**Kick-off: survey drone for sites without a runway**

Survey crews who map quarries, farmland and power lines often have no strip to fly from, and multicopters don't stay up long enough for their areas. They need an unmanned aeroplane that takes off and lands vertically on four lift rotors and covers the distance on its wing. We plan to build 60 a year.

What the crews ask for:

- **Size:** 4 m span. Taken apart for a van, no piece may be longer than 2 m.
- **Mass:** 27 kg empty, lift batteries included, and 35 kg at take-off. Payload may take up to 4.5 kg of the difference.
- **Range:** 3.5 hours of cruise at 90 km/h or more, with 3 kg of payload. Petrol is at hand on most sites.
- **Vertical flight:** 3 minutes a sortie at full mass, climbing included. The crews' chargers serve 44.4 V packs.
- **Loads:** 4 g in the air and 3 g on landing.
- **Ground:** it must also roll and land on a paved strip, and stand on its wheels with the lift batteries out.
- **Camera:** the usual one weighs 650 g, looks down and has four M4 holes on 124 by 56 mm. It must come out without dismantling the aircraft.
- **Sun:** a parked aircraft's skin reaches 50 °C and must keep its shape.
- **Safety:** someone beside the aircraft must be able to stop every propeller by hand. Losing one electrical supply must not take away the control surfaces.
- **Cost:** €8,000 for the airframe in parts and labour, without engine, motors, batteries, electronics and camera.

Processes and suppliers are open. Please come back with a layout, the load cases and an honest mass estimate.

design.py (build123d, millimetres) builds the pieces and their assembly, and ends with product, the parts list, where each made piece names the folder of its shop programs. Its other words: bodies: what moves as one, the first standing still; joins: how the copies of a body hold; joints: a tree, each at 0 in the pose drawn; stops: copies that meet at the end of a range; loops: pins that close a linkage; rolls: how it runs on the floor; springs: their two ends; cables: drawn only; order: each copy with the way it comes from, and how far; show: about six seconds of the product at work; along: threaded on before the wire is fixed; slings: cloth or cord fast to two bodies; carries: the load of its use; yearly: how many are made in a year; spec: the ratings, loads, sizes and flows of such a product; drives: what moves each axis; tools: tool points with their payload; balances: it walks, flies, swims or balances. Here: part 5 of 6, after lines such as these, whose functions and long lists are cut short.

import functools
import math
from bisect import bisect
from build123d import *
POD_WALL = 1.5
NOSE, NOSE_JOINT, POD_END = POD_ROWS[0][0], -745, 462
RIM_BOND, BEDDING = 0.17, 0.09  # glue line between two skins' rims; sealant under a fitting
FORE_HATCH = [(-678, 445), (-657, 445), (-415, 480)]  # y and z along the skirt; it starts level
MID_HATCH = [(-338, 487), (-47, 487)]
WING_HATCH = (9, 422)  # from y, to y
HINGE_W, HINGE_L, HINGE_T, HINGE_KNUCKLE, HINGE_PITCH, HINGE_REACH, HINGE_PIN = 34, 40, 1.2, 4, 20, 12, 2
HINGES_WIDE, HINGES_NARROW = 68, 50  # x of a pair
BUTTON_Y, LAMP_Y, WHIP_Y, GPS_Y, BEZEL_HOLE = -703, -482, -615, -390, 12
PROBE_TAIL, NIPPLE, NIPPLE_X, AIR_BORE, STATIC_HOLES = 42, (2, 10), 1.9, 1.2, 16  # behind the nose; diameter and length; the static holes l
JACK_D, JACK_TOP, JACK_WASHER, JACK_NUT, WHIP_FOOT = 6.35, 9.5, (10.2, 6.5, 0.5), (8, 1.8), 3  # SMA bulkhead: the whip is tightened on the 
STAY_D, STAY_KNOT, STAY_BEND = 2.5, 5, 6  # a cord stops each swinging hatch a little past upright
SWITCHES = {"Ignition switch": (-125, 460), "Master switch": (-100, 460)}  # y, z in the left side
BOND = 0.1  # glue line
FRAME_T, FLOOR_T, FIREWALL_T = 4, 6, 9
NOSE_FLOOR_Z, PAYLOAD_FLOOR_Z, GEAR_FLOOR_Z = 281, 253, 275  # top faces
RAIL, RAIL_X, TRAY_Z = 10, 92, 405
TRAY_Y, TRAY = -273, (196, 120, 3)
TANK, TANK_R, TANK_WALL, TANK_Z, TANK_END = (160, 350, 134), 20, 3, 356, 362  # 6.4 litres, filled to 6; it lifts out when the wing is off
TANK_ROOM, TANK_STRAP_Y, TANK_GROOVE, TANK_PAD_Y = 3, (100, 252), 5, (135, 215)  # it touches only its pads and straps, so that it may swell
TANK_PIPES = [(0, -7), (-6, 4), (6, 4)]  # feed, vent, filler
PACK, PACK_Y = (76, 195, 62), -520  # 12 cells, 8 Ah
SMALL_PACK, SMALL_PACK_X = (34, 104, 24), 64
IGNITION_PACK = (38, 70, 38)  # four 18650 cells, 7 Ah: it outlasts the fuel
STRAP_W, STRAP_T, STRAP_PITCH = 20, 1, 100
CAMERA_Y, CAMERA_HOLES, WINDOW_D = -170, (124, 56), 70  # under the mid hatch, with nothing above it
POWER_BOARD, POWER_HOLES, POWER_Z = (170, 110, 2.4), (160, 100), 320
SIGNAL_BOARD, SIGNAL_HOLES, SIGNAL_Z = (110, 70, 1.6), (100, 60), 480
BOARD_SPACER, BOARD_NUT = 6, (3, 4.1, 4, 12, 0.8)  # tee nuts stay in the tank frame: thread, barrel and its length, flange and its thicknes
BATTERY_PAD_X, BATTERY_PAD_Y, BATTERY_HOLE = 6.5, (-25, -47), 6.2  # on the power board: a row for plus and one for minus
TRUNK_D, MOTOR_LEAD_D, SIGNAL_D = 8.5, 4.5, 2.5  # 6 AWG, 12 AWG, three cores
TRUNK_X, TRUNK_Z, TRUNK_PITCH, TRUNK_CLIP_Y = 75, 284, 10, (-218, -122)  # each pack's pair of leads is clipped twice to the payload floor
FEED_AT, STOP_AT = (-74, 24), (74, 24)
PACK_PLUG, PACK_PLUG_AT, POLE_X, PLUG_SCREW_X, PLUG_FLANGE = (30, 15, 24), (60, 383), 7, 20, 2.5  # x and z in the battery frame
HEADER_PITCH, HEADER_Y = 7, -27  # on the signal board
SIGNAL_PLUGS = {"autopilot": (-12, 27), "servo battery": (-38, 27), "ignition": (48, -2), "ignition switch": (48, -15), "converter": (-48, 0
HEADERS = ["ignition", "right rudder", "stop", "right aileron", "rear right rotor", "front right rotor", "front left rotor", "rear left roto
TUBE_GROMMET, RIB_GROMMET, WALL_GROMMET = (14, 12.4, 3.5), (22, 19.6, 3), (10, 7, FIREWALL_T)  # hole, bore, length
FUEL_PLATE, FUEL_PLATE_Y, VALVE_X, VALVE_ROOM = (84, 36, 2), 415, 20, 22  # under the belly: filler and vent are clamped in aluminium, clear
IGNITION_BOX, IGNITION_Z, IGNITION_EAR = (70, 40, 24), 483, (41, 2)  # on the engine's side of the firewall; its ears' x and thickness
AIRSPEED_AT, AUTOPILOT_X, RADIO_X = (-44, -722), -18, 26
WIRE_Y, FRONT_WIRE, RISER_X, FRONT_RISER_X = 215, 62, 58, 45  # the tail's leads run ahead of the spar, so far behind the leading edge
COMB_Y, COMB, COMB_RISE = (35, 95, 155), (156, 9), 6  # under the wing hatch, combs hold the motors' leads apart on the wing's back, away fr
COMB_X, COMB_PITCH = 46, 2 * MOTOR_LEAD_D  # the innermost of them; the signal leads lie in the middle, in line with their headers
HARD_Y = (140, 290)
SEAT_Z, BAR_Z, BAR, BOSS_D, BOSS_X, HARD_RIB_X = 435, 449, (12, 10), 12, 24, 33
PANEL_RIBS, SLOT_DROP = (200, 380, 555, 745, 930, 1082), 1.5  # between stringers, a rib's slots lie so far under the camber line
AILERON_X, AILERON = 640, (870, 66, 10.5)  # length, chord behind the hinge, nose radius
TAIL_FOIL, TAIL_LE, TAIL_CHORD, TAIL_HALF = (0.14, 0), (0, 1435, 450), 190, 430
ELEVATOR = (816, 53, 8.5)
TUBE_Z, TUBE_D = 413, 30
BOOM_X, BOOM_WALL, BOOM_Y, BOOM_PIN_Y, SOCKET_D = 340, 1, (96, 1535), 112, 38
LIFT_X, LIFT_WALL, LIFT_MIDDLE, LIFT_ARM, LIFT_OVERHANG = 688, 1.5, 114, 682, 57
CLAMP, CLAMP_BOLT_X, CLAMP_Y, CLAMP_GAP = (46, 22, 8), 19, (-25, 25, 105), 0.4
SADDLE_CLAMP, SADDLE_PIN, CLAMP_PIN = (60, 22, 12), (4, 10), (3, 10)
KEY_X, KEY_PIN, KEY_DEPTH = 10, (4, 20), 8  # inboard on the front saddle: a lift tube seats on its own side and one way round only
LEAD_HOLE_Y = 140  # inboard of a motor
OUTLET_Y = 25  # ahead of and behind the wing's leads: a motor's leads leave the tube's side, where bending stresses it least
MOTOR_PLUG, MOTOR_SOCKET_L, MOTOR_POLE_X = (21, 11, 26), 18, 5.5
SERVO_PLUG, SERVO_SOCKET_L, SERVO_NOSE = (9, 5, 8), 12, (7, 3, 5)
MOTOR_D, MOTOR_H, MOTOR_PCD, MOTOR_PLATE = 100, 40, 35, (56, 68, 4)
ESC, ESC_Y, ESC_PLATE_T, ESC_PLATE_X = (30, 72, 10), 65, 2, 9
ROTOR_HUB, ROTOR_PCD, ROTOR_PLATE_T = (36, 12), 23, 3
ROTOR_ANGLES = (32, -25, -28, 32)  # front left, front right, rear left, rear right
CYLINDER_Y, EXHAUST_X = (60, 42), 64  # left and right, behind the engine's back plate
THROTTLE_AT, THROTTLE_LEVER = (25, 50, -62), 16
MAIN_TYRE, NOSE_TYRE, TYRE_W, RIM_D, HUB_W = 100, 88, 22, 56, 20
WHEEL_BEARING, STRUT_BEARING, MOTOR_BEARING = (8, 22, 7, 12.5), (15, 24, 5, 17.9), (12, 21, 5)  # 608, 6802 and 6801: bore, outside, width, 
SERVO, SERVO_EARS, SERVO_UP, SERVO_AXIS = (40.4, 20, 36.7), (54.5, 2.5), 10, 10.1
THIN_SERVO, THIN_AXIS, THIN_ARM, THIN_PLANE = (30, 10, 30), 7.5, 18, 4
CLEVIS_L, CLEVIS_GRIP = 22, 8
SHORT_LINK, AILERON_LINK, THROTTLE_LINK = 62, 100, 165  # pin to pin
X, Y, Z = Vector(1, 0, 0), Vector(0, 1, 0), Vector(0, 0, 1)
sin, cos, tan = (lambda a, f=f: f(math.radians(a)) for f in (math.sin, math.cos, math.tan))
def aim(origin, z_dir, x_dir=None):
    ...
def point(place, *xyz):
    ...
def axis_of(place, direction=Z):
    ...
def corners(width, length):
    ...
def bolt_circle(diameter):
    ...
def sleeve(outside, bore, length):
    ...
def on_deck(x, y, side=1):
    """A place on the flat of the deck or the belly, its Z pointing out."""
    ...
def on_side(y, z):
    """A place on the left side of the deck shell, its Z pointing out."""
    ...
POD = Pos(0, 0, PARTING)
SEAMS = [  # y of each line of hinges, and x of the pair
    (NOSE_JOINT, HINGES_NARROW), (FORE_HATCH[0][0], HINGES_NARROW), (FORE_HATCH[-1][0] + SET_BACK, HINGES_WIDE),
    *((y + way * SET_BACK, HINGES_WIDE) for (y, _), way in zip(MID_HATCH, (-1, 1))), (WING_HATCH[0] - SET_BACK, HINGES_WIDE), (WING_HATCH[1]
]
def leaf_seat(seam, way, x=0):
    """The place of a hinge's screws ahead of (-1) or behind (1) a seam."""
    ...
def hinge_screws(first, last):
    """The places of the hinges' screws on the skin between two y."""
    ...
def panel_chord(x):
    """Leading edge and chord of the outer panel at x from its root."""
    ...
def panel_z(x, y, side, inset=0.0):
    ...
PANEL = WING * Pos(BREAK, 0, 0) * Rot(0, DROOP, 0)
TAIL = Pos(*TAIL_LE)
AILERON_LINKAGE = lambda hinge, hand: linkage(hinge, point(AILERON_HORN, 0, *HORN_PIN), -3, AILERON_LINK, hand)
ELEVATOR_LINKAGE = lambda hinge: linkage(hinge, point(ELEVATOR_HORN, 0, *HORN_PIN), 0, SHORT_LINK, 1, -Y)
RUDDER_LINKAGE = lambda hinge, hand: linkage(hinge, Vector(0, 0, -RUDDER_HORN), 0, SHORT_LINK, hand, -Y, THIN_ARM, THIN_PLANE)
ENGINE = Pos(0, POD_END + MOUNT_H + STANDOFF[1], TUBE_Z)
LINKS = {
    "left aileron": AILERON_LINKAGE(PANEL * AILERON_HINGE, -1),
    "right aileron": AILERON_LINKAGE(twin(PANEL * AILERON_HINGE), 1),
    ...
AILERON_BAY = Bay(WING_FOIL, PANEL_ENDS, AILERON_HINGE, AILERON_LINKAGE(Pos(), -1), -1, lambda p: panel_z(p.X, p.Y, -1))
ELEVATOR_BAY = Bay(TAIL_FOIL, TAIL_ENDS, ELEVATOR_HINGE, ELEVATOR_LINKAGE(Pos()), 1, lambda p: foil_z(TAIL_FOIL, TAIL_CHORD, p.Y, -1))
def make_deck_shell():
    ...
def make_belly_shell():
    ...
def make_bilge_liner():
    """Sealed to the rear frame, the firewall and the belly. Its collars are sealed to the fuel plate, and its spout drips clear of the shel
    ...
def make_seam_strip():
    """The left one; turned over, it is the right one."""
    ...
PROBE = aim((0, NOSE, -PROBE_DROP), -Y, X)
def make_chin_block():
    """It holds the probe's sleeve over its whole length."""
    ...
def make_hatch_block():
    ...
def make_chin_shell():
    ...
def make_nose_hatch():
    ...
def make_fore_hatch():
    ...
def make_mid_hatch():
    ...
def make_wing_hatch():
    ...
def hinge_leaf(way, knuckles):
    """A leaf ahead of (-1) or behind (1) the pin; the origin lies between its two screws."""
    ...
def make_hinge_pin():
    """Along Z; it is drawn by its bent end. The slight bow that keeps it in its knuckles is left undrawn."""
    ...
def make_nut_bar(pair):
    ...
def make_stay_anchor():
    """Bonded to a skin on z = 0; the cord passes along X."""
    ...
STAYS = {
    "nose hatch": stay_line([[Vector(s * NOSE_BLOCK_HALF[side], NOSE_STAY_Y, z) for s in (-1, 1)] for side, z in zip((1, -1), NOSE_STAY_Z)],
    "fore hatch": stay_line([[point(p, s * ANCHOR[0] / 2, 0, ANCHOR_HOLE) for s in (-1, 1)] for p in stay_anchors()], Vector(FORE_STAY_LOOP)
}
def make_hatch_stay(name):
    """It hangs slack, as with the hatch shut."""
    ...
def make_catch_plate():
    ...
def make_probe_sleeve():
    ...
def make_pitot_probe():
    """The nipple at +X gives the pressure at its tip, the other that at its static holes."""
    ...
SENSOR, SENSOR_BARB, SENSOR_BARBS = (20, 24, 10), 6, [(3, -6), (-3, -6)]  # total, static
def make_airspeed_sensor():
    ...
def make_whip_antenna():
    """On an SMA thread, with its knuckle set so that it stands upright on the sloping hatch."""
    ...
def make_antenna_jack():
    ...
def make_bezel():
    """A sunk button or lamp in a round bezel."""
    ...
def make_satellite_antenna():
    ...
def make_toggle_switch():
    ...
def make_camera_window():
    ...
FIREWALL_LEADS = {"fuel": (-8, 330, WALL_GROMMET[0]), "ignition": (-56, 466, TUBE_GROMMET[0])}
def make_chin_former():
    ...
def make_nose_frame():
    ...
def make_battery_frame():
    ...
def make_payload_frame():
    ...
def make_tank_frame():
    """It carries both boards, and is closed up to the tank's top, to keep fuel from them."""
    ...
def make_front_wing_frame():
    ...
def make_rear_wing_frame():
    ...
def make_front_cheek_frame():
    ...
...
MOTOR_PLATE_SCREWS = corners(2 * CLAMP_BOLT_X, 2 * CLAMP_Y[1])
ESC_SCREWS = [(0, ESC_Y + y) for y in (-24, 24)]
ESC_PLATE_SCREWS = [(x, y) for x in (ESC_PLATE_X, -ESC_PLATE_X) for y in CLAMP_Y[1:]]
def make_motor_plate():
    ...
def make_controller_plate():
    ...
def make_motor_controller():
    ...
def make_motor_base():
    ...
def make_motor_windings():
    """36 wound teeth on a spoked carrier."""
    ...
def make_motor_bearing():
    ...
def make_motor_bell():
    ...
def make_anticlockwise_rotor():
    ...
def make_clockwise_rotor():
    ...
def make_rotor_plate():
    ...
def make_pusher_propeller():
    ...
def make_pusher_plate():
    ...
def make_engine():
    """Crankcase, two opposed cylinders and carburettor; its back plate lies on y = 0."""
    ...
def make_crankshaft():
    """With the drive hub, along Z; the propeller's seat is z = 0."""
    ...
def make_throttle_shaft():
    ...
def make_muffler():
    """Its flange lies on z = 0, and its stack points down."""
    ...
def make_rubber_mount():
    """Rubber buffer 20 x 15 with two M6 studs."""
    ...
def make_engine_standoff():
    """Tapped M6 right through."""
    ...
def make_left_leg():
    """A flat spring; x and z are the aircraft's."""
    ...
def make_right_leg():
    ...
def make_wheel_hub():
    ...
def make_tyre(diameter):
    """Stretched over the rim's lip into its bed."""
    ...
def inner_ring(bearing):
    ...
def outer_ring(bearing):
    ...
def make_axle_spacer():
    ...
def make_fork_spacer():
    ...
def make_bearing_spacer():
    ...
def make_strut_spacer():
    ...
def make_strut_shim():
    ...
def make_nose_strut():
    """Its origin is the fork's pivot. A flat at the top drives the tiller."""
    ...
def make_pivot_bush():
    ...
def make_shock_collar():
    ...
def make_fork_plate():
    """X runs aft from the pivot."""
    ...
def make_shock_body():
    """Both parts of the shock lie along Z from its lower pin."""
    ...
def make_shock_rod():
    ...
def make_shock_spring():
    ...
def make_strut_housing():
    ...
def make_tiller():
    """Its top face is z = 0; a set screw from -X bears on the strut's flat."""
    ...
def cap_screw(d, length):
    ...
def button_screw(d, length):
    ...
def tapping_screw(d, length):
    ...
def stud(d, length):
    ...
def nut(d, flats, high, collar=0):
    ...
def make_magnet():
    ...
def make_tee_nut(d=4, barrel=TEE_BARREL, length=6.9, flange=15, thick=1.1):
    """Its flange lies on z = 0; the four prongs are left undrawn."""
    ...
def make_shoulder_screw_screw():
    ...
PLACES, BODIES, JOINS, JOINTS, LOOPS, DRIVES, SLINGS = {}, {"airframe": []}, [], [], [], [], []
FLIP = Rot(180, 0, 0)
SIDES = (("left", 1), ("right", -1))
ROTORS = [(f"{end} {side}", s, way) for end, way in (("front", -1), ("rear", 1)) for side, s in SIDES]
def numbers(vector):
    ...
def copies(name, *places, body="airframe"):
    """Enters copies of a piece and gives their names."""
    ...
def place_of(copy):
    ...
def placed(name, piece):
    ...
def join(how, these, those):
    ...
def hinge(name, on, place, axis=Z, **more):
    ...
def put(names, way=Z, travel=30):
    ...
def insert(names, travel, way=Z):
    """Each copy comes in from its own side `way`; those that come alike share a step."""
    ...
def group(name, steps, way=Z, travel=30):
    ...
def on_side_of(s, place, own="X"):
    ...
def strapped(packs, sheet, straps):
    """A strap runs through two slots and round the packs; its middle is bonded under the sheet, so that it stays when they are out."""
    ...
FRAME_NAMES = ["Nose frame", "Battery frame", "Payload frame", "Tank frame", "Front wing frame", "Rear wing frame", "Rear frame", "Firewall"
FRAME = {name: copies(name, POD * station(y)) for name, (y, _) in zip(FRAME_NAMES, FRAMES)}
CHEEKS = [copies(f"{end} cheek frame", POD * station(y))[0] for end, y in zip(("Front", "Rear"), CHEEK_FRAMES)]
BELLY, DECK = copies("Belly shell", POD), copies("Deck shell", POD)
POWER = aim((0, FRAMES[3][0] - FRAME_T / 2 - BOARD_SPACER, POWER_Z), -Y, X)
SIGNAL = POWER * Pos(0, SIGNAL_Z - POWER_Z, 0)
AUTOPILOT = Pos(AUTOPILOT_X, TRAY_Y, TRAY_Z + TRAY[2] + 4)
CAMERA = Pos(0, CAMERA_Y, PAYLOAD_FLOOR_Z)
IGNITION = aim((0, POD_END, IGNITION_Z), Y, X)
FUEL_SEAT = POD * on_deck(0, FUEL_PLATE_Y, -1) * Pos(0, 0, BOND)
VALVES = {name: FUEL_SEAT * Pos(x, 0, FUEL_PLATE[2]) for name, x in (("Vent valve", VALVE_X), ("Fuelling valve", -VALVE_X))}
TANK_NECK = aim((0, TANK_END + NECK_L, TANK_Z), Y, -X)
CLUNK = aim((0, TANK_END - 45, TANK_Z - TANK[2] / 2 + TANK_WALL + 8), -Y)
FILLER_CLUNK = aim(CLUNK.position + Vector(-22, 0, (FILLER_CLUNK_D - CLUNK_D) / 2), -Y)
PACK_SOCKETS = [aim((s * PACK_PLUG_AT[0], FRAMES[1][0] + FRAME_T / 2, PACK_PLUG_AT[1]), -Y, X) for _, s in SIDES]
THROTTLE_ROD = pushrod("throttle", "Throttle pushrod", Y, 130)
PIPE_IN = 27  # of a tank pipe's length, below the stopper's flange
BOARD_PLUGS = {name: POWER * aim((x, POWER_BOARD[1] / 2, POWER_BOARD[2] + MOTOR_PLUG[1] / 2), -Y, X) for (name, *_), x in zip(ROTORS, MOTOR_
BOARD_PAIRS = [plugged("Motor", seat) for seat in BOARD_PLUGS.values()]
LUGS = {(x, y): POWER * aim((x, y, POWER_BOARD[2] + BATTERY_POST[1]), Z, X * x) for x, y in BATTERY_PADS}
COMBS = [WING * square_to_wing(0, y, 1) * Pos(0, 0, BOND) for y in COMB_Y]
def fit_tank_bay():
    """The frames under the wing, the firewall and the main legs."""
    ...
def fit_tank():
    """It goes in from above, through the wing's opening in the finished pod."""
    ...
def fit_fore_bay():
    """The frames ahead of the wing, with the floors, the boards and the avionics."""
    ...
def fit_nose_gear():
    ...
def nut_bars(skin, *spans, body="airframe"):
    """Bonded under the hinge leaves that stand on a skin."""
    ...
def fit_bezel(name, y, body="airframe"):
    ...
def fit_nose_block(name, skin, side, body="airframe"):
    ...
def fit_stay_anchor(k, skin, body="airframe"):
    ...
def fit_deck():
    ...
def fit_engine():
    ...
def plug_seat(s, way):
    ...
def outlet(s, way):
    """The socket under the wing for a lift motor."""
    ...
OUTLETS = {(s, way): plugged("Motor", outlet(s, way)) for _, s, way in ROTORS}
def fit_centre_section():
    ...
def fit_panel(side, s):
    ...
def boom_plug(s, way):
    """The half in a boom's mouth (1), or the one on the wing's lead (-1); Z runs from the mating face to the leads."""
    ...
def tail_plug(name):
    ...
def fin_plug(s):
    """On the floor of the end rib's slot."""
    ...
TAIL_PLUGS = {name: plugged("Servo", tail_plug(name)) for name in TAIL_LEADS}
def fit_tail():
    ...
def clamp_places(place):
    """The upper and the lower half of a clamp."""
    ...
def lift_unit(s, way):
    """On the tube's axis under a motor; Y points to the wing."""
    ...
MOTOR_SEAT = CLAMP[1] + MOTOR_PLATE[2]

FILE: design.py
def fit_lift_motor(name, s, way, pipe):
    unit, body = lift_unit(s, way), f"{name} rotor"
    base = unit * Pos(0, 0, MOTOR_SEAT)
    upper, lower = (copies(piece, *half) for piece, half in zip(("Upper clamp", "Lower clamp"), zip(*[clamp_places(unit * Pos(0, y, 0)) for y in CLAMP_Y])))
    join("clamp", upper + lower, pipe)
    bell = aim(base.position, Z, X) * Rot(0, 0, ROTOR_ANGLES[ROTORS.index((name, s, way))])
    stator, rotor = copies("Motor base", base) + copies("Motor windings", base), copies("Motor bell", bell, body=body)
    bearings = copies("Motor bearing", base * Pos(0, 0, 5), base * Pos(0, 0, 25))
    hinge(body, "airframe", bell)
    DRIVES.append({"joint": body, "by": stator[1:] + rotor, "rated": 4, "peak": 7, "speed": 4800 * 6})
    pin = copies("Clamp pin", unit * Pos(0, CLAMP_Y[1], CLAMP[1] - CLAMP_PIN[1]))
    join("press", pin, upper[1:2])
    motor = put(copies("Motor plate", base * Pos(0, 0, -MOTOR_PLATE[2] / 2))) + put(upper[:2], -Z) + put(pin, -Z, 15) + insert(copies("Plate screw", *[base * Pos(x, y, 0) for x, y in MOTOR_PLATE_SCREWS]), 15)
    motor += put(stator + bearings + rotor) + insert(copies("Motor screw", *[unit * Pos(x, y, CLAMP[1]) * FLIP for x, y in bolt_circle(MOTOR_PCD)]), 15)
    under = -CLAMP[1] - ESC_PLATE_T
    controller = put(copies("Controller plate", unit * Pos(0, 0, under + ESC_PLATE_T / 2))) + put(copies("Motor controller", unit * Pos(0, ESC_Y, under)), -Z)
    controller += insert(copies("Controller screw", *[unit * Pos(x, y, -CLAMP[1]) for x, y in ESC_SCREWS]), 10)
    steps = group(f"{name} motor", motor) + put(upper[2:]) + put(lower, -Z)
    steps += insert(copies("Clamp screw", *[unit * Pos(x, y, -CLAMP[1]) * FLIP for x in (CLAMP_BOLT_X, -CLAMP_BOLT_X) for y in CLAMP_Y]), 40)
    return steps + group(f"{name} controller", controller, -Z) + insert(copies("Plate screw", *[unit * Pos(x, y, under) * FLIP for x, y in ESC_PLATE_SCREWS]), 15)


def fit_lift_tube(side, s):
    pipe = copies(f"{side.title()} lift tube", Pos(s * LIFT_X, LIFT_MIDDLE, TUBE_Z))
    caps = copies("Tube cap", *[aim((s * LIFT_X, LIFT_MIDDLE + way * LIFT_HALF, TUBE_Z), Y * way) for way in (-1, 1)])
    upper, lower = (copies("Saddle clamp", *half) for half in zip(*[clamp_places(Pos(s * LIFT_X, y, TUBE_Z) * Rot(0, 0, 90 - 90 * s)) for y in HARD_Y]))
    grommets = copies("Tube grommet", *[lift_unit(s, way) * Pos(0, LEAD_HOLE_Y, -TUBE_D / 2) * FLIP for way in (-1, 1)])
    grommets += copies("Tube grommet", *[aim((s * (LIFT_X - TUBE_D / 2), WIRE_Y + way * OUTLET_Y, TUBE_Z), X * -s) for way in (-1, 1)])
    pins = copies("Saddle pin", *[Pos(s * LIFT_X, y, SEAT_Z - SADDLE_PIN[1]) for y in HARD_Y])
    key = copies("Key pin", Pos(s * (LIFT_X - KEY_X), HARD_Y[0], SEAT_Z - KEY_DEPTH))
    join("glue", grommets + upper, pipe)
    join("press", caps, pipe)
    for pin, half in zip(pins + key, upper + upper[:1]):
        join("press", [pin], [half])
    steps = put(pipe) + insert(grommets, 20) + [step for name, t, way in ROTORS if t == s for step in fit_lift_motor(name, s, way, pipe)] + insert(caps, 30) + put(upper) + put(pins + key) + put(lower, -Z)
    bolts = copies("Long bolt M5", *[Pos(s * LIFT_X + x, y, TUBE_Z - SADDLE_CLAMP[1]) * FLIP for x in (BOSS_X, -BOSS_X) for y in HARD_Y])
    return group(f"{side} lift tube", steps, -Z, 120) + insert(bolts, 60) + insert([OUTLETS[s, way][1][0] for way in (-1, 1)], 15)


def fit_rotor(name, s, way):
    """Diagonal rotors turn alike, so that the torques cancel and the aircraft can yaw."""
    body = f"{name} rotor"
    seat = place_of(BODIES[body][0]) * Pos(0, 0, MOTOR_H)
    top = seat * Pos(0, 0, ROTOR_HUB[1] + ROTOR_PLATE_T)
    steps = put(copies("Anticlockwise rotor" if s * way > 0 else "Clockwise rotor", seat, body=body)) + put(copies("Rotor plate", top * Pos(0, 0, -ROTOR_PLATE_T / 2), body=body))
    return steps + insert(copies("Rotor screw", *[top * Pos(x, y, 0) for x, y in bolt_circle(ROTOR_PCD)], body=body), 25)


def fit_payload():
    """Camera, packs and plugs all go in and come out through the open hatches."""
    steps = insert(copies("Camera", CAMERA), 310) + insert(copies("Camera screw", *[CAMERA * Pos(x, y, 3) for x, y in corners(*CAMERA_HOLES)]), 15)
    packs = copies("Lift battery", *[Pos(s * (PACK[0] + 1) / 2, PACK_Y, NOSE_FLOOR_Z) for _, s in SIDES])
    steps += put(packs, Z, 250) + strapped(packs, ["Nose floor-1"], copies("Battery strap", *[Pos(0, PACK_Y + s * STRAP_PITCH / 2, NOSE_FLOOR_Z) for s in (1, -1)]))
    for k, seat in enumerate(PACK_SOCKETS):
        plug = copies("Pack plug", seat * Pos(0, 0, FRAME_T))
        join("press", plug, [f"Pack socket-{k + 1}"])  # sprung contacts, which a hand parts
        steps += insert(plug, 20)
    return steps + [{"put": [plug[0] for _, plug in BOARD_PAIRS], "path": [[0, 0, 15], [0, -60, 0], [0, 0, 160]]}]


HATCHES = {  # from y, to y, the seam that it swings on, and what its stay is knotted to; the other two lift off
    "nose hatch": (NOSE, NOSE_JOINT, NOSE_JOINT, ["Hatch block-1", "Chin block-1"]),
    "fore hatch": (FORE_HATCH[0][0], FORE_HATCH[-1][0], FORE_HATCH[0][0], ["Stay anchor-1", "Stay anchor-2"]),
    "mid hatch": (MID_HATCH[0][0], MID_HATCH[1][0], None, None),
    "wing hatch": (*WING_HATCH, None, None),
}
PIN_TRAVEL = HINGE_W + 2


def body_at(y):
    """The hatch, or else the airframe, that is the pod's top at y."""
    return next((name for name, (first, last, *_) in HATCHES.items() if first < y < last), "airframe")


def hinge_axis(seam, x):
    """A hatch hinge's pin, its Z pointing outboard and its X to the deck's side of the seam."""
    ends = [point(POD * leaf_seat(seam, way, x), 0, -way * HINGE_REACH, BEDDING + HINGE_KNUCKLE / 2 + 0.1) for way in (-1, 1)]
    return aim((ends[0] + ends[1]) / 2, X * (-1 if x < 0 else 1), axis_of(on_deck(0, seam), Y) * (1 if body_at(seam + HINGE_REACH) == "airframe" else -1))


def stay_angle(name, axis):
    """How far a hatch swings until its stay is taut."""
    _, top, *slack, foot, _ = STAYS[name]
    length = FilletPolyline(top, *slack, foot, radius=STAY_BEND).length
    return next(a for a in range(180) if ((top - axis.position).rotate(Axis.X, a * axis.direction.X) + axis.position - foot).length > length)


def take_away(name, place, travel, **more):
    JOINTS.append({"name": name, "type": "slide", "on": "airframe", "moves": name, "at": numbers(place.position), "axis": numbers(axis_of(place)), "range": [0, travel], "loose": True, **more})


def fit_hatches():
    """The fore hatch swings up once its rear pins are drawn, and the two behind it lift off. Magnets keep the nose hatch shut."""
    steps, pins, stays, drawn = [], [], [], {name: {} for name in HATCHES}
    for name, (first, last, *_) in HATCHES.items():
        skin = copies(name.capitalize(), POD, body=name)
        hatch = nut_bars(skin, (first, last), body=name)
        if name == "nose hatch":
            hatch += fit_nose_block("Hatch block", skin, 1, name)
        if name == "fore hatch":
            seat = POD * on_deck(0, WHIP_Y)
            hatch += fit_bezel("Status lamp", LAMP_Y, name) + fit_stay_anchor(0, skin, name) + insert(copies("Antenna jack", seat, body=name), 15, -Z)
            for piece, z in (("Jack washer", BEDDING), ("Jack nut", BEDDING + JACK_WASHER[2]), ("Whip antenna", 0)):
                hatch += insert(copies(piece, seat * Pos(0, 0, z), body=name), 15)
        steps += group(name, hatch, Z, 160)
    for seam, pair in SEAMS:
        hatch = next(body for body in (body_at(seam - HINGE_REACH), body_at(seam + HINGE_REACH)) if body != "airframe")
        for x in sorted({pair, -pair}):
            seats = [POD * leaf_seat(seam, way, x) * Pos(0, 0, BEDDING) for way in (-1, 1)]
            leaves = [copies(name, seat, body=body_at(seat.position.Y))[0] for name, seat in zip(("Hinge front leaf", "Hinge rear leaf"), seats)]
            steps += put(leaves, axis_of(on_deck(0, seam)), 15)
            body = "airframe" if seam == HATCHES[hatch][2] else f"{hatch} pin {len(drawn[hatch]) + 1}"
            pins += copies("Hinge pin", hinge_axis(seam, x), body=body)
            if body != "airframe":
                take_away(body, hinge_axis(seam, x), PIN_TRAVEL)
                drawn[hatch][body] = PIN_TRAVEL
    for name, (first, last, seam, holders) in HATCHES.items():
        after = {"after": drawn[name]} if drawn[name] else {}
        if seam:
            pin, way, stay = hinge_axis(seam, 0), X if seam == first else -X, copies(f"{name.capitalize()} stay", Pos())
            hinge(name, "airframe", Pos(pin.position), way, range=[0, stay_angle(name, Axis(pin.position, way))], holds_by="hand", **after)
            join("glue", stay, holders)  # epoxy locks each knot in its hole
            SLINGS.append([*stay, "airframe", name])
            stays += [{"put": stay, "in_place": "tied"}]
        else:
            take_away(name, POD * Pos(0, (first + last) / 2, on_deck(0, first).position.Z), 100, **after)
    screws = [copies("Hinge screw", POD * p * Pos(0, 0, BEDDING + HINGE_T), body=body_at(p.position.Y))[0] for p in hinge_screws(NOSE, POD_END)]
    return steps + insert(pins, PIN_TRAVEL) + insert(screws, 10) + stays


def fit_fuel_plate():
    plate, liner = copies("Fuel plate", FUEL_SEAT * Pos(0, 0, FUEL_PLATE[2] / 2)), copies("Bilge liner", POD)
    join("glue", plate, BELLY)
    join("glue", liner, BELLY + plate + FRAME["Rear frame"] + FRAME["Firewall"])
    steps = put(plate)
    for name, seat in VALVES.items():
        steps += insert(copies(name, seat), 30) + insert(copies("Bezel nut", seat * Pos(0, 0, -FUEL_PLATE[2]) * FLIP), 25)
    return group("fuel plate", steps, axis_of(FUEL_SEAT)) + put(liner, axis_of(FUEL_SEAT, -Z), 150)


WINDOW = copies("Camera window", POD * on_deck(0, CAMERA_Y, -1) * Pos(0, 0, -POD_WALL - BOND - 1))
STRIP_PAIR = copies("Seam strip", POD, POD * Rot(0, 180, 0))
join("glue", BELLY, WINDOW + STRIP_PAIR + CHEEKS + [FRAME[name][0] for name in FRAME_NAMES])
ORDER = put(BELLY) + fit_fuel_plate() + put(STRIP_PAIR) + put(WINDOW, Z, 170) + fit_tank_bay() + fit_fore_bay() + fit_nose_gear() + fit_engine() + fit_deck() + fit_tank() + fit_centre_section()
ORDER += [step for side, s in SIDES for step in fit_panel(side, s)] + fit_tail() + [step for side, s in SIDES for step in fit_lift_tube(side, s)]
ORDER += fit_payload() + fit_hatches() + [step for rotor in ROTORS for step in fit_rotor(*rotor)]

# ======== Cables and hoses ========

LANE_Z = TANK_Z + TANK[2] / 2 + 6  # the motors' leads pass the tank frame at this height, and the signal leads above them
SIGNAL_LANE_Z = LANE_Z + 5.5
CLIMB_Y, CLIMB_Z, DIVE_Y, DIVE_Z = -18, 468, 182, 499  # ahead of the tank, the wing's leads climb on to its back; behind the combs they dive into it
SIDE_LANE = 78.5  # leads keep so far out, to leave the way clear for the camera and the packs
POLES = ((1, "red silicone"), (-1, "black silicone"))

def run(d, body, points):
    """Straight runs between the points, with bends of 3.2 diameters' radius."""
    points = [Vector(p) for p in points]
    ways = [(b - a).normalized() for a, b in zip(points, points[1:])]
    through = [(points[0], ways[0])]
    for corner, before, after in zip(points[1:], ways, ways[1:]):
        reach = 3.2 * d * tan(before.get_angle(after) / 2) + 0.5
        through += [(corner - before * reach, before), (corner + after * reach, after)]
    through.append((points[-1], ways[-1]))
    return [[body, numbers(p), numbers(way)] for (p, way), last in zip(through, [None, *through]) if not last or (p - last[0]).dot(way) > 0.3]


def cable(d, finish, *points, on_hatch=()):
    """A lead that goes on to the fore hatch hangs in a free loop at its hinge."""
    return {"d": d, "finish": finish, "through": run(d, "airframe", points) + (run(d, "fore hatch", on_hatch) if on_hatch else [])}


def header(name):
    return point(SIGNAL, (HEADERS.index(name) - (len(HEADERS) - 1) / 2) * HEADER_PITCH, HEADER_Y, SIGNAL_BOARD[2] + 8)


def through_frame(name, y):
    """From a header round the signal board's lower edge and through the tank frame, as far as y."""
    out = header(name) - Y * 12
    return [header(name), out, (out.X, out.Y, SIGNAL_LANE_Z), (out.X, y, SIGNAL_LANE_Z)]


def aft(name, x):
    """Into a signal lead's lane under the wing."""
    return [*through_frame(name, CLIMB_Y + 10), (x, 30, SIGNAL_LANE_Z)]


def over_wing(s, lane, out, ahead):
    """Through the combs at x = lane, down through a grommet and along the wing; a lead lies so far out and ahead from the bundle's middle."""
    x, y = s * (RISER_X + out), WIRE_Y - ahead
    combs = [point(comb, lane, way * 8, COMB_RISE) for comb in COMBS for way in (-1, 1)]
    gather = [Vector((x + lane) / 2, DIVE_Y, DIVE_Z - ahead)]
    return [Vector(lane, CLIMB_Y, CLIMB_Z), *combs, *gather, Vector(x, y, DIVE_Z - ahead), Vector(x, y, WIRE_Z + out), Vector(s * (CENTRE_RIBS[1] + 20), y, WIRE_Z + out)]


def to_outlet(s, way, lane, y, z):
    """From the end of its lane, under the aileron's lead, to the tags on the inboard face of a lift motor's socket."""
    end = outlet(s, way).position + Vector(-s * MOTOR_PLUG[1] / 2, y, z)
    return [lane[-1] + Vector(s * 30, 0, -8), end - X * s * 20, end]


def to_controller(s, way, pole, lift):
    """From a lift motor's plug into the tube's side, along the tube and out to the controller."""
    unit, low, y = lift_unit(s, way), -CLAMP[1] - ESC_PLATE_T - ESC[2] / 2, WIRE_Y + way * (OUTLET_Y - 2.4 * pole)
    route = [(LEAD_HOLE_Y - lift + 1.3, lift), (LEAD_HOLE_Y - lift + 1.3, low + lift - 1.3), (ESC_Y + ESC[1] / 2, low + lift - 1.3)]
    inside = [(s * (OUTLET_X + MOTOR_PLUG[1] / 2), y, TUBE_Z + lift), (s * (LIFT_X + 2.4 * pole), y, TUBE_Z + lift)]
    return inside + [point(unit, 0, *p) + X * s * 2.4 * pole for p in route]


def battery_cables():
    """Plus and minus lie together all the way, and the two sides' fields cancel at the compass."""
    cables, front = [], PACK_Y - PACK[1] / 2 + 15
    for (_, s), seat in zip(SIDES, PACK_SOCKETS):
        for (pole, finish), row in zip(POLES, BATTERY_PAD_Y):
            plug, tag = (point(seat, s * pole * POLE_X, 0, FRAME_T + way * PACK_PLUG[2]) for way in (1, -1))
            close, lug = seat.position.X + s * pole * TRUNK_D / 2, point(LUGS[s * BATTERY_PAD_X, row], LUG_END, 0, LUG_BARREL[0] / 2)
            cables.append(cable(TRUNK_D, finish, (close, front, NOSE_FLOOR_Z + PACK[2]), (close, front, plug.Z), (close, plug.Y - 40, plug.Z), plug - Y * 8, plug))
            down = [(s * TRUNK_X, y, z + pole * TRUNK_PITCH / 2) for y, z in ((-330 + 4 * pole, 345), (TRUNK_CLIP_Y[0] - 20, TRUNK_Z), (TRUNK_CLIP_Y[1] + 12, TRUNK_Z))]
            cables.append(cable(TRUNK_D, finish, tag, tag + Y * 15, *down, (s * TRUNK_X, lug.Y, lug.Z), lug))
    return cables


def lift_cables():
    cables = []
    for name, s, way in ROTORS:
        for pole, finish in POLES:
            start, x = point(BOARD_PLUGS[name], pole * MOTOR_POLE_X, 0, -MOTOR_PLUG[2]), s * (COMB_X + COMB_PITCH * (2 * (way > 0) + (s * pole > 0)))
            lane = over_wing(s, x, 2.4 * s * pole, -2.4 * way)
            cables.append(cable(MOTOR_LEAD_D, finish, start, (start.X, start.Y, LANE_Z), (x, CLIMB_Y, LANE_Z), *lane, *to_outlet(s, way, lane, -s * way * pole * MOTOR_POLE_X, 15)))
            cables.append(cable(MOTOR_LEAD_D, finish, *to_controller(s, way, pole, 1.3)))
        lane = over_wing(s, header(f"{name} rotor").X, -6.2, 1.5 - 3 * way)
        cables.append(cable(SIGNAL_D, "white plastic", *through_frame(f"{name} rotor", CLIMB_Y), *lane, *to_outlet(s, way, lane, 0, 9.5)))
        cables.append(cable(SIGNAL_D, "white plastic", *to_controller(s, way, 0, 4.8)))
        unit, low, inboard = lift_unit(s, way), -CLAMP[1] - ESC_PLATE_T - ESC[2] / 2, s * way
        for x, y in ((4, 16), (0, 12), (-4, 8)):
            route = [(inboard * x, ESC_Y - ESC[1] / 2, low), (inboard * x, y, low), (inboard * 31, y, low), (inboard * 31, y, MOTOR_SEAT + 5.3)]
            cables.append(cable(3, "black silicone", *[point(unit, *p) for p in route]))
    return cables


def bay_leads(name, bay, s=1):
    """The last of the lead to a bay's socket, and the servo's own, whose loop lets the cover be lowered before it is unplugged."""
    hinge_place, seat = LINKS[name]["hinge"], bay.socket.position
    at = lambda x, y, z=0: point(hinge_place, s * (seat.X + bay.hand * x), seat.Y + y, seat.Z + z)
    loop = [at(0, -SERVO_PLUG[2]), at(0, -27), at(23, -27), at(23, 12, 6), at(5, 12, 6), point(LINKS[name]["case"], -14, 0, SERVO_UP - SERVO[2]) + Z * 4]
    return [at(14, SERVO_SOCKET_L + 9), at(0, SERVO_SOCKET_L + 9), at(0, SERVO_SOCKET_L)], loop


def servo_cables():
    cables, lead = [], lambda *points: cable(SIGNAL_D, "orange plastic", *points)
    in_tail = {}
    for name, x in TAIL_LEADS.items():  # through the wing to a boom's plug, and from there to the tailplane's; a loop behind each plug lets it be drawn out
        s, side = math.copysign(1, x), math.copysign(1, abs(x) - BOOM_X)
        up, down, y, z = s * (FRONT_RISER_X + 1.5 * side), s * (BOOM_X + 1.5 * side), FRONT_LANE.Y, FRONT_LANE.Z - 1.5 * side
        tag = point(tail_plug(name), 0, 0, -SERVO_PLUG[2])
        in_tail[name] = [tag, *(tag + Vector(s * side * out, -ahead, rise) for out, ahead, rise in ((0, 0, 9.8), (55, 0, 8), (55, 20, 6), (15, 20, 3), (15, 41, 0)))]
        loop = [(s * (BOOM_X + out), y - ahead, z) for out, ahead in ((-16, 0), (-16, 24), (20, 24), (20, 0))]
        wing = [(up, y, SIGNAL_LANE_Z), (up, y, z), *loop, (down, y, z), (down, y, TUBE_Z + 5), (down, point(boom_plug(s, -1), 0, 0, PLUG[2]).Y, TUBE_Z + 5)]
        start, end = point(boom_plug(s, 1), 7 * side, 0, PLUG[2]), point(tail_plug(name), 0, 0, SERVO_SOCKET_L)
        cables += [lead(*aft(name, up), *wing), lead(start, start + Y * 40, (x, 400, TUBE_Z), (x, end.Y, TUBE_Z), end)]
    for side, s in SIDES:
        name, inner, outer = f"{side} aileron", plug_seat(s, -1), plug_seat(s, 1) * Pos(0, 0, PLUG[2])
        lane, (inlet, loop) = over_wing(s, header(name).X, 0, 7), bay_leads(name, AILERON_BAY, s)
        cables.append(lead(*through_frame(name, CLIMB_Y), *lane, lane[-1] + X * s * 210, inner.position - X * s * 15, inner.position))
        camber = [point(on_side_of(s, PANEL), s * x, y, panel_z(x, y, 0) - SLOT_DROP) for x, y in ((x, panel_chord(x)[0] + 0.55 * panel_chord(x)[1]) for x in (120, PANEL_RIBS[2] + 6))]
        cables += [lead(outer.position, outer.position + X * s * 20, *camber, *inlet), lead(*loop)]
        socket, plug = (point(fin_plug(s), 0, 0, z) for z in (SERVO_SOCKET_L, -SERVO_PLUG[2]))
        cables.append(lead(*in_tail[f"{side} rudder"], socket))
        cables.append(cable(2, "orange plastic", plug, plug + X * s * 7, (plug.X + s * 7, plug.Y, TAIL_LE[2] + FIN_SERVO.Z + THIN_SERVO[2])))
    seat = TAIL * stop_seat()
    cables.append(cable(2, "orange plastic", *in_tail["stop"], point(seat, 0, 0, -23), point(seat, 0, 0, -14)))
    inlet, loop = bay_leads("elevator", ELEVATOR_BAY)
    cables += [lead(*in_tail["elevator"], (250, in_tail["elevator"][-1].Y, TAIL_LE[2]), *inlet), lead(*loop)]
    end = point(LINKS["throttle"]["case"], SERVO_AXIS - 10, 0, -20) + Z * (SERVO[1] / 2)
    cables.append(lead(*aft("throttle", 58), (58, 300, SIGNAL_LANE_Z), (58, 360, LANE_Z), (end.X, end.Y, LANE_Z), end))
    start, end = point(SIGNAL, *SIGNAL_PLUGS["steering"], SIGNAL_BOARD[2] + 8), point(LINKS["steering"]["case"], 8, 7, SERVO_UP)
    return cables + [lead(start, start - Y * 45, *side_lane(-1, 440, -125), (end.X, end.Y, 370), end)]


def side_lane(s, z, first):
    """Forward from y first, past the packs."""
    return [(s * SIDE_LANE, first, z), (s * SIDE_LANE, PACK_STOP_Y - 10, z)]


def avionics_cables():
    top, pilot = TRAY_Z + TRAY[2], lambda x, y: point(AUTOPILOT, x, y, 13)
    under = lambda y, depth: point(POD * on_deck(0, y), 0, 0, -depth)
    lead = lambda *points, **more: cable(SIGNAL_D, "black plastic", *points, **more)
    rise = lambda start, z: [start, (start.X, start.Y, z)]
    pack = lambda s, size, x: [(s * SMALL_PACK_X + x, TRAY_Y + size[1] / 2 + y, top + size[2] / 2) for y in (0, 6)]
    past_camera = lambda x, z: [(x, CAMERA_Y + y, z) for y in (-34, 42)]
    tag = lambda name, y: [point(POD * on_side(*SWITCHES[name]), y, 0, -POD_WALL - z) for z in (10, 22)]
    to_hinge = lambda s, z: [*side_lane(s, z, -332), (s * SIDE_LANE, FORE_HATCH[0][0] + 25, 472), (s * SIDE_LANE, FORE_HATCH[0][0] + 10, 472)]
    from_hinge = lambda s, y: [*((s * 20, FORE_HATCH[0][0] + more, 472) for more in (10, 25)), under(y, 30), under(y, 14)]

    def plug(name, x=0, y=0, out=26):
        return [point(SIGNAL, SIGNAL_PLUGS[name][0] + x, SIGNAL_PLUGS[name][1] + y, SIGNAL_BOARD[2] + z) for z in (out, 6)]

    feed, stop = ([point(POWER, *at, POWER_BOARD[2] + z) for z in (6, 35)] for at in (FEED_AT, STOP_AT))
    sensor, aerial = Vector(*AIRSPEED_AT, NOSE_FLOOR_Z + SENSOR[2]), Vector(RADIO_X + 8, TRAY_Y - 36, top + 4)
    trigger, camera = pilot(-13, 28), Vector(pilot(-13, 28).X, CAMERA_Y - 28, PAYLOAD_FLOOR_Z + 62)
    (x, z, _), box = FIREWALL_LEADS["ignition"], point(IGNITION, -IGNITION_BOX[0] / 2, 0, 14)
    return [
        cable(4, "grey plastic", *rise(point(AUTOPILOT, 0, 41, 10), 450), (-SIDE_LANE, CAMERA_Y - 45, 450), (-SIDE_LANE, CAMERA_Y + 50, 470), *plug("autopilot", out=40)),  # outputs, both 5 V supplies and sensing
        *(cable(2, finish, *pack(-1, SMALL_PACK, x), *past_camera(x - 84, 425), *plug("servo battery", x)) for x, finish in ((2.5, "red plastic"), (-2.5, "black plastic"))),
        *(cable(2, finish, *pack(1, IGNITION_PACK, -2 * y), *past_camera(SIDE_LANE - 2 * y, 425), *plug("ignition", y=y, out=34 + 2 * y)) for y, finish in ((-1.25, "red plastic"), (1.25, "black plastic"))),
        *(cable(2, "red plastic", *tag("Ignition switch", 4 * way), *plug("ignition switch", y=-2.5 * way, out=22)) for way in (-1, 1)),
        *(cable(1.5, "blue plastic", *tag("Master switch", 4 * way), *plug("master", y=1.25 * way, out=22)) for way in (-1, 1)),
        cable(3.5, "red plastic", *feed, *plug("converter", out=36)),  # converter, sensing and the stop button's reset
        lead(*stop, *((SIDE_LANE + 10, y, 440) for y in (-125, -312)), *side_lane(1, 440, -330), under(BUTTON_Y, 45), under(BUTTON_Y, 14)),
        cable(SIGNAL_D, "red plastic", *aft("ignition", x), (x, 300, SIGNAL_LANE_Z), (x, 360, LANE_Z), (x, 395, LANE_Z), (x, 435, z), (x, box.Y, z), (box.X, box.Y, z)),
        lead(*rise(pilot(13, 28), 452), *rise(Vector(RADIO_X, TRAY_Y + 24, top + 8), 452)[::-1]),
        lead(aerial, aerial - Y * 10, (aerial.X, aerial.Y - 10, 450), *to_hinge(1, 450), on_hatch=from_hinge(1, WHIP_Y)),
        lead(*rise(pilot(13, -36), 456), *to_hinge(-1, 456), on_hatch=from_hinge(-1, LAMP_Y)),
        lead(*rise(pilot(0, -36), 475), (0, GPS_Y, 475), under(GPS_Y, 0)),
        lead(*rise(pilot(-13, -36), 448), *side_lane(-1, 448, -340), sensor + Vector(0, 7, 60), sensor + Y * 7),
        cable(3, "black plastic", *rise(trigger, 441), *rise(camera, 441)[::-1]),
    ]


def air_hoses():
    hoses = []
    for way, barb in zip((1, -1), SENSOR_BARBS):
        end = Vector(*AIRSPEED_AT, NOSE_FLOOR_Z + SENSOR[2] + SENSOR_BARB) + Vector(*barb)
        start = [point(POD * PROBE, way * x, 0, -z) for x, z in ((NIPPLE_X, PROBE_TAIL + NIPPLE[1]), (barb[0] * way, 120))]
        hoses.append(cable(3.5, "clear silicone", *start, end + Z * 38, end))
    return hoses


def engine_cables():
    cables, wall = [], POD_END - FIREWALL_T
    for (side, s), y in zip(SIDES, CYLINDER_Y):
        start, cap = point(IGNITION, s * 25, 8, IGNITION_BOX[2]), point(ENGINE, s * 121, y, -18)
        cables.append(cable(5, "braided steel", start, start + Y * 19, (s * 75, start.Y + 19, 440), (s * 105, start.Y + 26, cap.Z - 22), cap - Z * 22, cap))
    start, hall = point(IGNITION, 0, 15, IGNITION_BOX[2]), point(ENGINE, 0, 130, 18)
    cables.append(cable(3, "black plastic", start, start + Y * 30, hall + Z * 20, hall))
    feed, vent, filler = (point(TANK_NECK, x, y, PIPE_L - PIPE_IN) for x, y in TANK_PIPES)
    (x, z, _), nipple = FIREWALL_LEADS["fuel"], point(ENGINE, -8, THROTTLE_AT[1] - 26, THROTTLE_AT[2] - 7)
    cables.append(cable(6, "yellow plastic", feed, feed + Y * 10, (x, wall - 12, z), (x, POD_END + 25, z), nipple - Y * 15, nipple))
    for pipe, valve in zip((vent, filler), VALVES.values()):
        cables.append(cable(6, "yellow plastic", pipe, pipe + Y * 28, point(valve, 0, 0, -VALVE_L - 12), point(valve, 0, 0, -VALVE_L)))
    pickup, breather, dip = (point(TANK_NECK, x, y, -PIPE_IN) for x, y in TANK_PIPES)
    roof, front = TANK_Z + TANK[2] / 2 - TANK_WALL - 3, TANK_END - TANK[1] + 30
    under_roof = [(breather.X, y, z) for y, z in ((TANK_END - 70, roof - TANK_GROOVE), (front + 35, roof - TANK_GROOVE), (front, roof))]
    cables.append(cable(5, "white plastic", breather, breather - Y * 15, *under_roof))  # stiff nylon: it opens at the tank's front, which is uppermost in a climb
    return cables + [cable(5, "yellow plastic", pipe, pipe - Y * 15, clunk.position + Y * 15, clunk.position) for pipe, clunk in ((pickup, CLUNK), (dip, FILLER_CLUNK))]


if __name__ == "__main__":
    assembly = Compound(children=[
        *placed("Belly shell", make_belly_shell()),  # Belly shell
        *placed("Deck shell", make_deck_shell()),  # Deck shell
        *placed("Chin shell", make_chin_shell()),  # Chin shell
        *placed("Nose hatch", make_nose_hatch()),  # Nose hatch
        *placed("Fore hatch", make_fore_hatch()),  # Fore hatch
        *placed("Mid hatch", make_mid_hatch()),  # Mid hatch
        *placed("Wing hatch", make_wing_hatch()),  # Wing hatch
        *placed("Chin former", make_chin_former()),  # Chin former
        *placed("Seam strip", make_seam_strip()),  # Seam strip
        *placed("Nose frame", make_nose_frame()),  # Nose frame
        *placed("Battery frame", make_battery_frame()),  # Battery frame
        *placed("Payload frame", make_payload_frame()),  # Payload frame
        *placed("Tank frame", make_tank_frame()),  # Tank frame
        *placed("Front wing frame", make_front_wing_frame()),  # Front wing frame
        *placed("Rear wing frame", make_rear_wing_frame()),  # Rear wing frame
        *placed("Front cheek frame", make_front_cheek_frame()),  # Front cheek frame
        *placed("Rear cheek frame", make_rear_cheek_frame()),  # Rear cheek frame
        *placed("Rear frame", make_rear_frame()),  # Rear frame
        *placed("Firewall", make_firewall()),  # Firewall
        *placed("Nose floor", make_nose_floor()),  # Nose floor
        *placed("Pack stop", make_pack_stop()),  # Pack stop
        *placed("Payload floor", make_payload_floor()),  # Payload floor
        *placed("Gear floor", make_gear_floor()),  # Gear floor
        *placed("Wing block", make_wing_block()),  # Wing block
        *placed("Throttle web", make_throttle_web()),  # Throttle web
        *placed("Avionics tray", make_avionics_tray()),  # Avionics tray
        *placed("Tray rail", make_tray_rail()),  # Tray rail
        *placed("Wide nut bar", make_nut_bar(HINGES_WIDE)),  # Wide nut bar
        *placed("Narrow nut bar", make_nut_bar(HINGES_NARROW)),  # Narrow nut bar
        *placed("Short nut bar", make_nut_bar(0)),  # Short nut bar
        *placed("Catch plate", make_catch_plate()),  # Catch plate
        *placed("Probe sleeve", make_probe_sleeve()),  # Probe sleeve
        *placed("Chin block", make_chin_block()),  # Chin block
        *placed("Hatch block", make_hatch_block()),  # Hatch block
        *placed("Stay anchor", make_stay_anchor()),  # Stay anchor
        *placed("Bilge liner", make_bilge_liner()),  # Bilge liner
        *placed("Trunk clip", make_trunk_clip()),  # Trunk clip
        *placed("Lead comb", make_lead_comb()),  # Lead comb
        *placed("Fuel tank", make_fuel_tank()),  # Fuel tank
        *placed("Tank stopper", make_tank_stopper()),  # Tank stopper
        *placed("Tank pipe", make_tank_pipe()),  # Tank pipe
        *placed("Tank pad", make_tank_pad()),  # Tank pad
        *placed("Fuel plate", make_fuel_plate()),  # Fuel plate
        *placed("Autopilot pad", make_autopilot_pad()),  # Autopilot pad
        *placed("Power board", make_power_board()),  # Power board
        *placed("Battery post", make_battery_post()),  # Battery post
        *placed("Signal board", make_signal_board()),  # Signal board
        *placed("Centre upper skin", make_centre_upper_skin()),  # Centre upper skin
        *placed("Centre lower skin", make_centre_lower_skin()),  # Centre lower skin
        *placed("Left upper skin", make_left_upper_skin()),  # Left upper skin
        *placed("Left lower skin", make_left_lower_skin()),  # Left lower skin
        *placed("Right upper skin", make_right_upper_skin()),  # Right upper skin
        *placed("Right lower skin", make_right_lower_skin()),  # Right lower skin
        *placed("Tail upper skin", make_tail_upper_skin()),  # Tail upper skin
        *placed("Tail lower skin", make_tail_lower_skin()),  # Tail lower skin
        *placed("Centre stringer", make_stringer("Centre stringer")),  # Centre stringer
        *placed("Light centre stringer", make_stringer("Light centre stringer")),  # Light centre stringer
        *placed("Panel stringer", make_stringer("Panel stringer")),  # Panel stringer
        *placed("Long stringer", make_stringer("Long stringer")),  # Long stringer
        *placed("Light panel stringer", make_stringer("Light panel stringer")),  # Light panel stringer
        *placed("Inner stringer", make_stringer("Inner stringer")),  # Inner stringer
        *placed("Outer stringer", make_stringer("Outer stringer")),  # Outer stringer
        *placed("Root stringer", make_stringer("Root stringer")),  # Root stringer
        *placed("Tip stringer", make_stringer("Tip stringer")),  # Tip stringer
        *placed("Centre nose strip", make_centre_nose_strip()),  # Centre nose strip
        *placed("Left nose strip", make_left_nose_strip()),  # Left nose strip
        *placed("Right nose strip", make_right_nose_strip()),  # Right nose strip
        *placed("Tail nose strip", make_tail_nose_strip()),  # Tail nose strip
        *placed("Centre rib", make_centre_rib()),  # Centre rib
        *placed("Centre end rib", make_centre_end_rib()),  # Centre end rib
        *placed("Panel root rib", make_panel_root_rib()),  # Panel root rib
        *placed("Panel rib 1", make_panel_rib(0)),  # Panel rib 1
        *placed("Panel rib 2", make_panel_rib(1)),  # Panel rib 2
        *placed("Panel rib 3", make_panel_rib(2)),  # Panel rib 3
        *placed("Panel rib 4", make_panel_rib(3)),  # Panel rib 4
        *placed("Panel rib 5", make_panel_rib(4)),  # Panel rib 5
        *placed("Panel rib 6", make_panel_rib(5)),  # Panel rib 6
        *placed("Tip rib", make_tip_rib()),  # Tip rib
        *placed("Aileron spar", make_aileron_spar()),  # Aileron spar
        *placed("Tail rib", make_tail_rib()),  # Tail rib
        *placed("Elevator spar", make_elevator_spar()),  # Elevator spar
        *placed("Hard rib", make_hard_rib()),  # Hard rib
        *placed("Spar collar", make_spar_collar()),  # Spar collar
        *placed("Tail hard rib", make_tail_hard_rib()),  # Tail hard rib
        *placed("Centre spar", make_centre_spar()),  # Centre spar
        *placed("Spar bush", make_spar_bush()),  # Spar bush
        *placed("Panel spar", make_panel_spar()),  # Panel spar
        *placed("Rear tube", make_rear_tube()),  # Rear tube
        *placed("Tail spar", make_tail_spar()),  # Tail spar
        *placed("Hard point bar", make_hard_point_bar()),  # Hard point bar
        *placed("Wing bolt bar", make_wing_bolt_bar()),  # Wing bolt bar
        *placed("Joiner sleeve", make_joiner_sleeve()),  # Joiner sleeve
        *placed("Joiner pin", make_joiner_pin()),  # Joiner pin
        *placed("Aileron nose", surface_nose(AILERON)),  # Aileron nose
        *placed("Aileron upper skin", surface_skin(AILERON, 1)),  # Aileron upper skin
        *placed("Aileron lower skin", surface_skin(AILERON, -1)),  # Aileron lower skin
        *placed("Aileron rib", surface_rib(AILERON)),  # Aileron rib
        *placed("Aileron hinge rib", surface_hinge_rib(AILERON)),  # Aileron hinge rib
        *placed("Elevator nose", surface_nose(ELEVATOR)),  # Elevator nose
        *placed("Elevator upper skin", surface_skin(ELEVATOR, 1)),  # Elevator upper skin
        *placed("Elevator lower skin", surface_skin(ELEVATOR, -1)),  # Elevator lower skin
        *placed("Elevator rib", surface_rib(ELEVATOR)),  # Elevator rib
        *placed("Elevator hinge rib", surface_hinge_rib(ELEVATOR)),  # Elevator hinge rib
        *placed("Left servo frame", make_left_servo_frame()),  # Left servo frame
        *placed("Right servo frame", make_right_servo_frame()),  # Right servo frame
        *placed("Elevator servo frame", make_elevator_servo_frame()),  # Elevator servo frame
        *placed("Left servo cover", make_left_servo_cover()),  # Left servo cover
        *placed("Right servo cover", make_right_servo_cover()),  # Right servo cover
        *placed("Elevator servo cover", make_elevator_servo_cover()),  # Elevator servo cover
        *placed("Left fin", make_left_fin()),  # Left fin
        *placed("Right fin", make_right_fin()),  # Right fin
        *placed("Left rudder", make_left_rudder()),  # Left rudder
        *placed("Right rudder", make_right_rudder()),  # Right rudder
        *placed("Fin cover", make_fin_cover()),  # Fin cover
        *placed("Tail boom", make_tail_boom()),  # Tail boom
        *placed("Boom plug holder", make_boom_plug_holder()),  # Boom plug holder
        *placed("Crush sleeve", make_crush_sleeve()),  # Crush sleeve
        *placed("Boom socket", make_boom_socket()),  # Boom socket
        *placed("Socket cap", make_socket_cap()),  # Socket cap
        *placed("Socket limiter", make_socket_limiter()),  # Socket limiter
        *placed("Tail socket", make_tail_socket()),  # Tail socket
        *placed("Left lift tube", make_left_lift_tube()),  # Left lift tube
        *placed("Right lift tube", make_right_lift_tube()),  # Right lift tube
        *placed("Upper clamp", make_upper_clamp()),  # Upper clamp
        *placed("Lower clamp", make_lower_clamp()),  # Lower clamp
        *placed("Saddle clamp", make_saddle_clamp()),  # Saddle clamp
        *placed("Motor plate", make_motor_plate()),  # Motor plate
        *placed("Controller plate", make_controller_plate()),  # Controller plate
        *placed("Rotor plate", make_rotor_plate()),  # Rotor plate
        *placed("Pusher plate", make_pusher_plate()),  # Pusher plate
        *placed("Engine standoff", make_engine_standoff()),  # Engine standoff
        *placed("Left leg", make_left_leg()),  # Left leg
        *placed("Right leg", make_right_leg()),  # Right leg
        *placed("Gear bar", make_gear_bar()),  # Gear bar
        *placed("Gear plate", make_gear_plate()),  # Gear plate
        *placed("Wheel hub", make_wheel_hub()),  # Wheel hub
        *placed("Axle spacer", make_axle_spacer()),  # Axle spacer
        *placed("Fork spacer", make_fork_spacer()),  # Fork spacer
        *placed("Bearing spacer", make_bearing_spacer()),  # Bearing spacer
        *placed("Nose strut", make_nose_strut()),  # Nose strut
        *placed("Pivot bush", make_pivot_bush()),  # Pivot bush
        *placed("Shock collar", make_shock_collar()),  # Shock collar
        *placed("Fork plate", make_fork_plate()),  # Fork plate
        *placed("Strut housing", make_strut_housing()),  # Strut housing
        *placed("Strut shim", make_strut_shim()),  # Strut shim
        *placed("Strut spacer", make_strut_spacer()),  # Strut spacer
        *placed("Tiller", make_tiller()),  # Tiller
        *placed("Hinge front leaf", hinge_leaf(-1, (-1, 1))),  # Hinge front leaf
        *placed("Hinge rear leaf", hinge_leaf(1, (0,))),  # Hinge rear leaf
        *placed("Hinge pin", make_hinge_pin()),  # Hinge pin
        *placed("Hatch magnet", make_magnet()),  # Hatch magnet
        *placed("Nose hatch stay", make_hatch_stay("nose hatch")),  # Nose hatch stay
        *placed("Fore hatch stay", make_hatch_stay("fore hatch")),  # Fore hatch stay
        *placed("Pitot probe", make_pitot_probe()),  # Pitot probe
        *placed("Airspeed sensor", make_airspeed_sensor()),  # Airspeed sensor
        *placed("Whip antenna", make_whip_antenna()),  # Whip antenna
        *placed("Antenna jack", make_antenna_jack()),  # Antenna jack
        *placed("Jack washer", sleeve(*JACK_WASHER)),  # Jack washer
        *placed("Jack nut", nut(JACK_D, *JACK_NUT)),  # Jack nut
        *placed("Satellite antenna", make_satellite_antenna()),  # Satellite antenna
        *placed("Arming button", make_bezel()),  # Arming button
        *placed("Stop button", make_bezel()),  # Stop button
        *placed("Status lamp", make_bezel()),  # Status lamp
        *placed("Bezel nut", nut(BEZEL_HOLE, 14, 2)),  # Bezel nut
        *placed("Ignition switch", make_toggle_switch()),  # Ignition switch
        *placed("Master switch", make_toggle_switch()),  # Master switch

        *placed("Switch nut", nut(6, 8, 1.6)),  # Switch nut
        *placed("Camera", make_camera()),  # Camera
        *placed("Camera window", make_camera_window()),  # Camera window
        *placed("Autopilot", make_autopilot()),  # Autopilot
        *placed("Telemetry radio", make_radio()),  # Telemetry radio
        *placed("Lift battery", rounded_box(PACK, 3)),  # Lift battery
        *placed("Pack socket", make_pack_socket()),  # Pack socket
        *placed("Pack plug", make_pack_plug()),  # Pack plug
        *placed("Cable lug", make_cable_lug()),  # Cable lug
        *placed("Servo battery", rounded_box(SMALL_PACK, 2)),  # Servo battery
        *placed("Ignition battery", rounded_box(IGNITION_PACK, 2)),  # Ignition battery
        *placed("Battery strap", strap(2 * PACK[0] + 1, PACK[2], FLOOR_T)),  # Battery strap
        *placed("Small strap", strap(SMALL_PACK[0], SMALL_PACK[2], TRAY[2])),  # Small strap
        *placed("Ignition strap", strap(IGNITION_PACK[0], IGNITION_PACK[2], TRAY[2])),  # Ignition strap
        *placed("Tank strap", make_tank_strap()),  # Tank strap
        *placed("Fuel clunk", make_clunk()),  # Fuel clunk
        *placed("Filler clunk", make_clunk(FILLER_CLUNK_D, 20)),  # Filler clunk
        *placed("Neck clip", make_neck_clip()),  # Neck clip
        *placed("Fuelling valve", make_fuelling_valve()),  # Fuelling valve
        *placed("Vent valve", make_vent_valve()),  # Vent valve
        *placed("Stopper ring", make_stopper_ring()),  # Stopper ring
        *placed("Engine", make_engine()),  # Engine
        *placed("Crankshaft", make_crankshaft()),  # Crankshaft
        *placed("Throttle shaft", make_throttle_shaft()),  # Throttle shaft
        *placed("Muffler", make_muffler()),  # Muffler
        *placed("Ignition box", make_ignition_box()),  # Ignition box
        *placed("Rubber mount", make_rubber_mount()),  # Rubber mount
        *placed("Pusher propeller", make_pusher_propeller()),  # Pusher propeller
        *placed("Motor base", make_motor_base()),  # Motor base
        *placed("Motor windings", make_motor_windings()),  # Motor windings
        *placed("Motor bearing", make_motor_bearing()),  # Motor bearing
        *placed("Motor bell", make_motor_bell()),  # Motor bell
        *placed("Motor controller", make_motor_controller()),  # Motor controller
        *placed("Anticlockwise rotor", make_anticlockwise_rotor()),  # Anticlockwise rotor
        *placed("Clockwise rotor", make_clockwise_rotor()),  # Clockwise rotor
        *placed("Servo case", make_servo_case()),  # Servo case
        *placed("Servo output", make_servo_output()),  # Servo output
        *placed("Thin servo case", make_thin_servo_case()),  # Thin servo case
        *placed("Thin servo output", make_thin_servo_output()),  # Thin servo output
        *placed("Clevis", make_clevis()),  # Clevis
        *placed("Clevis pin", make_clevis_pin()),  # Clevis pin
        *placed("Tube grommet", make_grommet(*TUBE_GROMMET)),  # Tube grommet
        *placed("Rib grommet", make_grommet(*RIB_GROMMET)),  # Rib grommet
        *placed("Firewall grommet", make_grommet(*WALL_GROMMET)),  # Firewall grommet
        *placed("Control horn", make_control_horn()),  # Control horn
        *placed("Point hinge fork", make_point_hinge_fork()),  # Point hinge fork
        *placed("Point hinge eye", make_point_hinge_eye()),  # Point hinge eye
        *placed("Wing plug", make_wing_plug()),  # Wing plug
        *placed("Boom plug", make_boom_plug()),  # Boom plug
        *placed("Motor socket", make_motor_socket()),  # Motor socket
        *placed("Motor plug", make_motor_plug()),  # Motor plug
        *placed("Servo socket", make_servo_socket()),  # Servo socket
        *placed("Servo plug", make_servo_plug()),  # Servo plug
        *placed("Boom pin", make_boom_pin()),  # Boom pin
        *placed("Pin ring", make_pin_ring()),  # Pin ring
        *placed("Tube cap", make_tube_cap()),  # Tube cap
        *placed("Main tyre", make_tyre(MAIN_TYRE)),  # Main tyre
        *placed("Nose tyre", make_tyre(NOSE_TYRE)),  # Nose tyre
        *placed("Shock body", make_shock_body()),  # Shock body
        *placed("Shock rod", make_shock_rod()),  # Shock rod
        *placed("Shock spring", make_shock_spring()),  # Shock spring
        *placed("Tee nut", make_tee_nut()),  # Tee nut
        *placed("Board nut", make_tee_nut(*BOARD_NUT)),  # Board nut
        *placed("Axle", make_shoulder_screw_screw()),  # Axle
        *placed("Board spacer", sleeve(6, 3.2, BOARD_SPACER)),  # Board spacer
        *placed("Strut washer", sleeve(18, 6.4, 1.6)),  # Strut washer
        *placed("Wheel bearing inner", inner_ring(WHEEL_BEARING)),  # Wheel bearing inner
        *placed("Wheel bearing outer", outer_ring(WHEEL_BEARING)),  # Wheel bearing outer
        *placed("Strut bearing inner", inner_ring(STRUT_BEARING)),  # Strut bearing inner
        *placed("Strut bearing outer", outer_ring(STRUT_BEARING)),  # Strut bearing outer
        *placed("Controller screw", cap_screw(3, 6)),  # Controller screw
        *placed("Equipment screw", cap_screw(3, 16)),  # Equipment screw
        *placed("Board screw", cap_screw(3, 16)),  # Board screw
        *placed("Tray screw", cap_screw(3, 20)),  # Tray screw
        *placed("Rotor screw", cap_screw(3, 20)),  # Rotor screw
        *placed("Plate screw", cap_screw(3, 10)),  # Plate screw
        *placed("Clamp screw", cap_screw(3, 35)),  # Clamp screw
        *placed("Motor screw", cap_screw(4, 10)),  # Motor screw
        *placed("Camera screw", cap_screw(4, 12)),  # Camera screw
        *placed("Housing screw", cap_screw(4, 16)),  # Housing screw
        *placed("Upper shock bolt", cap_screw(4, 20)),  # Upper shock bolt
        *placed("Pinch screw", cap_screw(4, 20)),  # Pinch screw
        *placed("Fin screw", cap_screw(4, 25)),  # Fin screw
        *placed("Lower shock bolt", cap_screw(4, 40)),  # Lower shock bolt
        *placed("Tail bolt", cap_screw(4, 55)),  # Tail bolt
        *placed("Joiner bolt", cap_screw(5, 12)),  # Joiner bolt
        *placed("Socket screw", cap_screw(5, 25)),  # Socket screw
        *placed("Pusher bolt", cap_screw(5, 35)),  # Pusher bolt
        *placed("Long bolt M5", cap_screw(5, 55)),  # Long bolt M5
        *placed("Engine bolt", cap_screw(6, 16)),  # Engine bolt
        *placed("Wing bolt", cap_screw(6, 35)),  # Wing bolt
        *placed("Pivot bolt", cap_screw(6, 40)),  # Pivot bolt
        *placed("Hinge screw", button_screw(3, 6)),  # Hinge screw
        *placed("Catch screw", button_screw(3, 10)),  # Catch screw
        *placed("Gear bolt", button_screw(5, 20)),  # Gear bolt
        *placed("Strut screw", button_screw(6, 12)),  # Strut screw
        *placed("Lug screw", button_screw(6, 12)),  # Lug screw
        *placed("Leg bolt", button_screw(6, 20)),  # Leg bolt
        *placed("Plug screw", button_screw(3, 12)),  # Plug screw
        *placed("Tapping screw", tapping_screw(2.9, 9.5)),  # Tapping screw
        *placed("Small tapping screw", tapping_screw(2.2, 9.5)),  # Small tapping screw
        *placed("Tiller set screw", stud(3, 6)),  # Tiller set screw
        *placed("Short pushrod", stud(3, SHORT_LINK - 2 * (CLEVIS_L - CLEVIS_GRIP))),  # Short pushrod
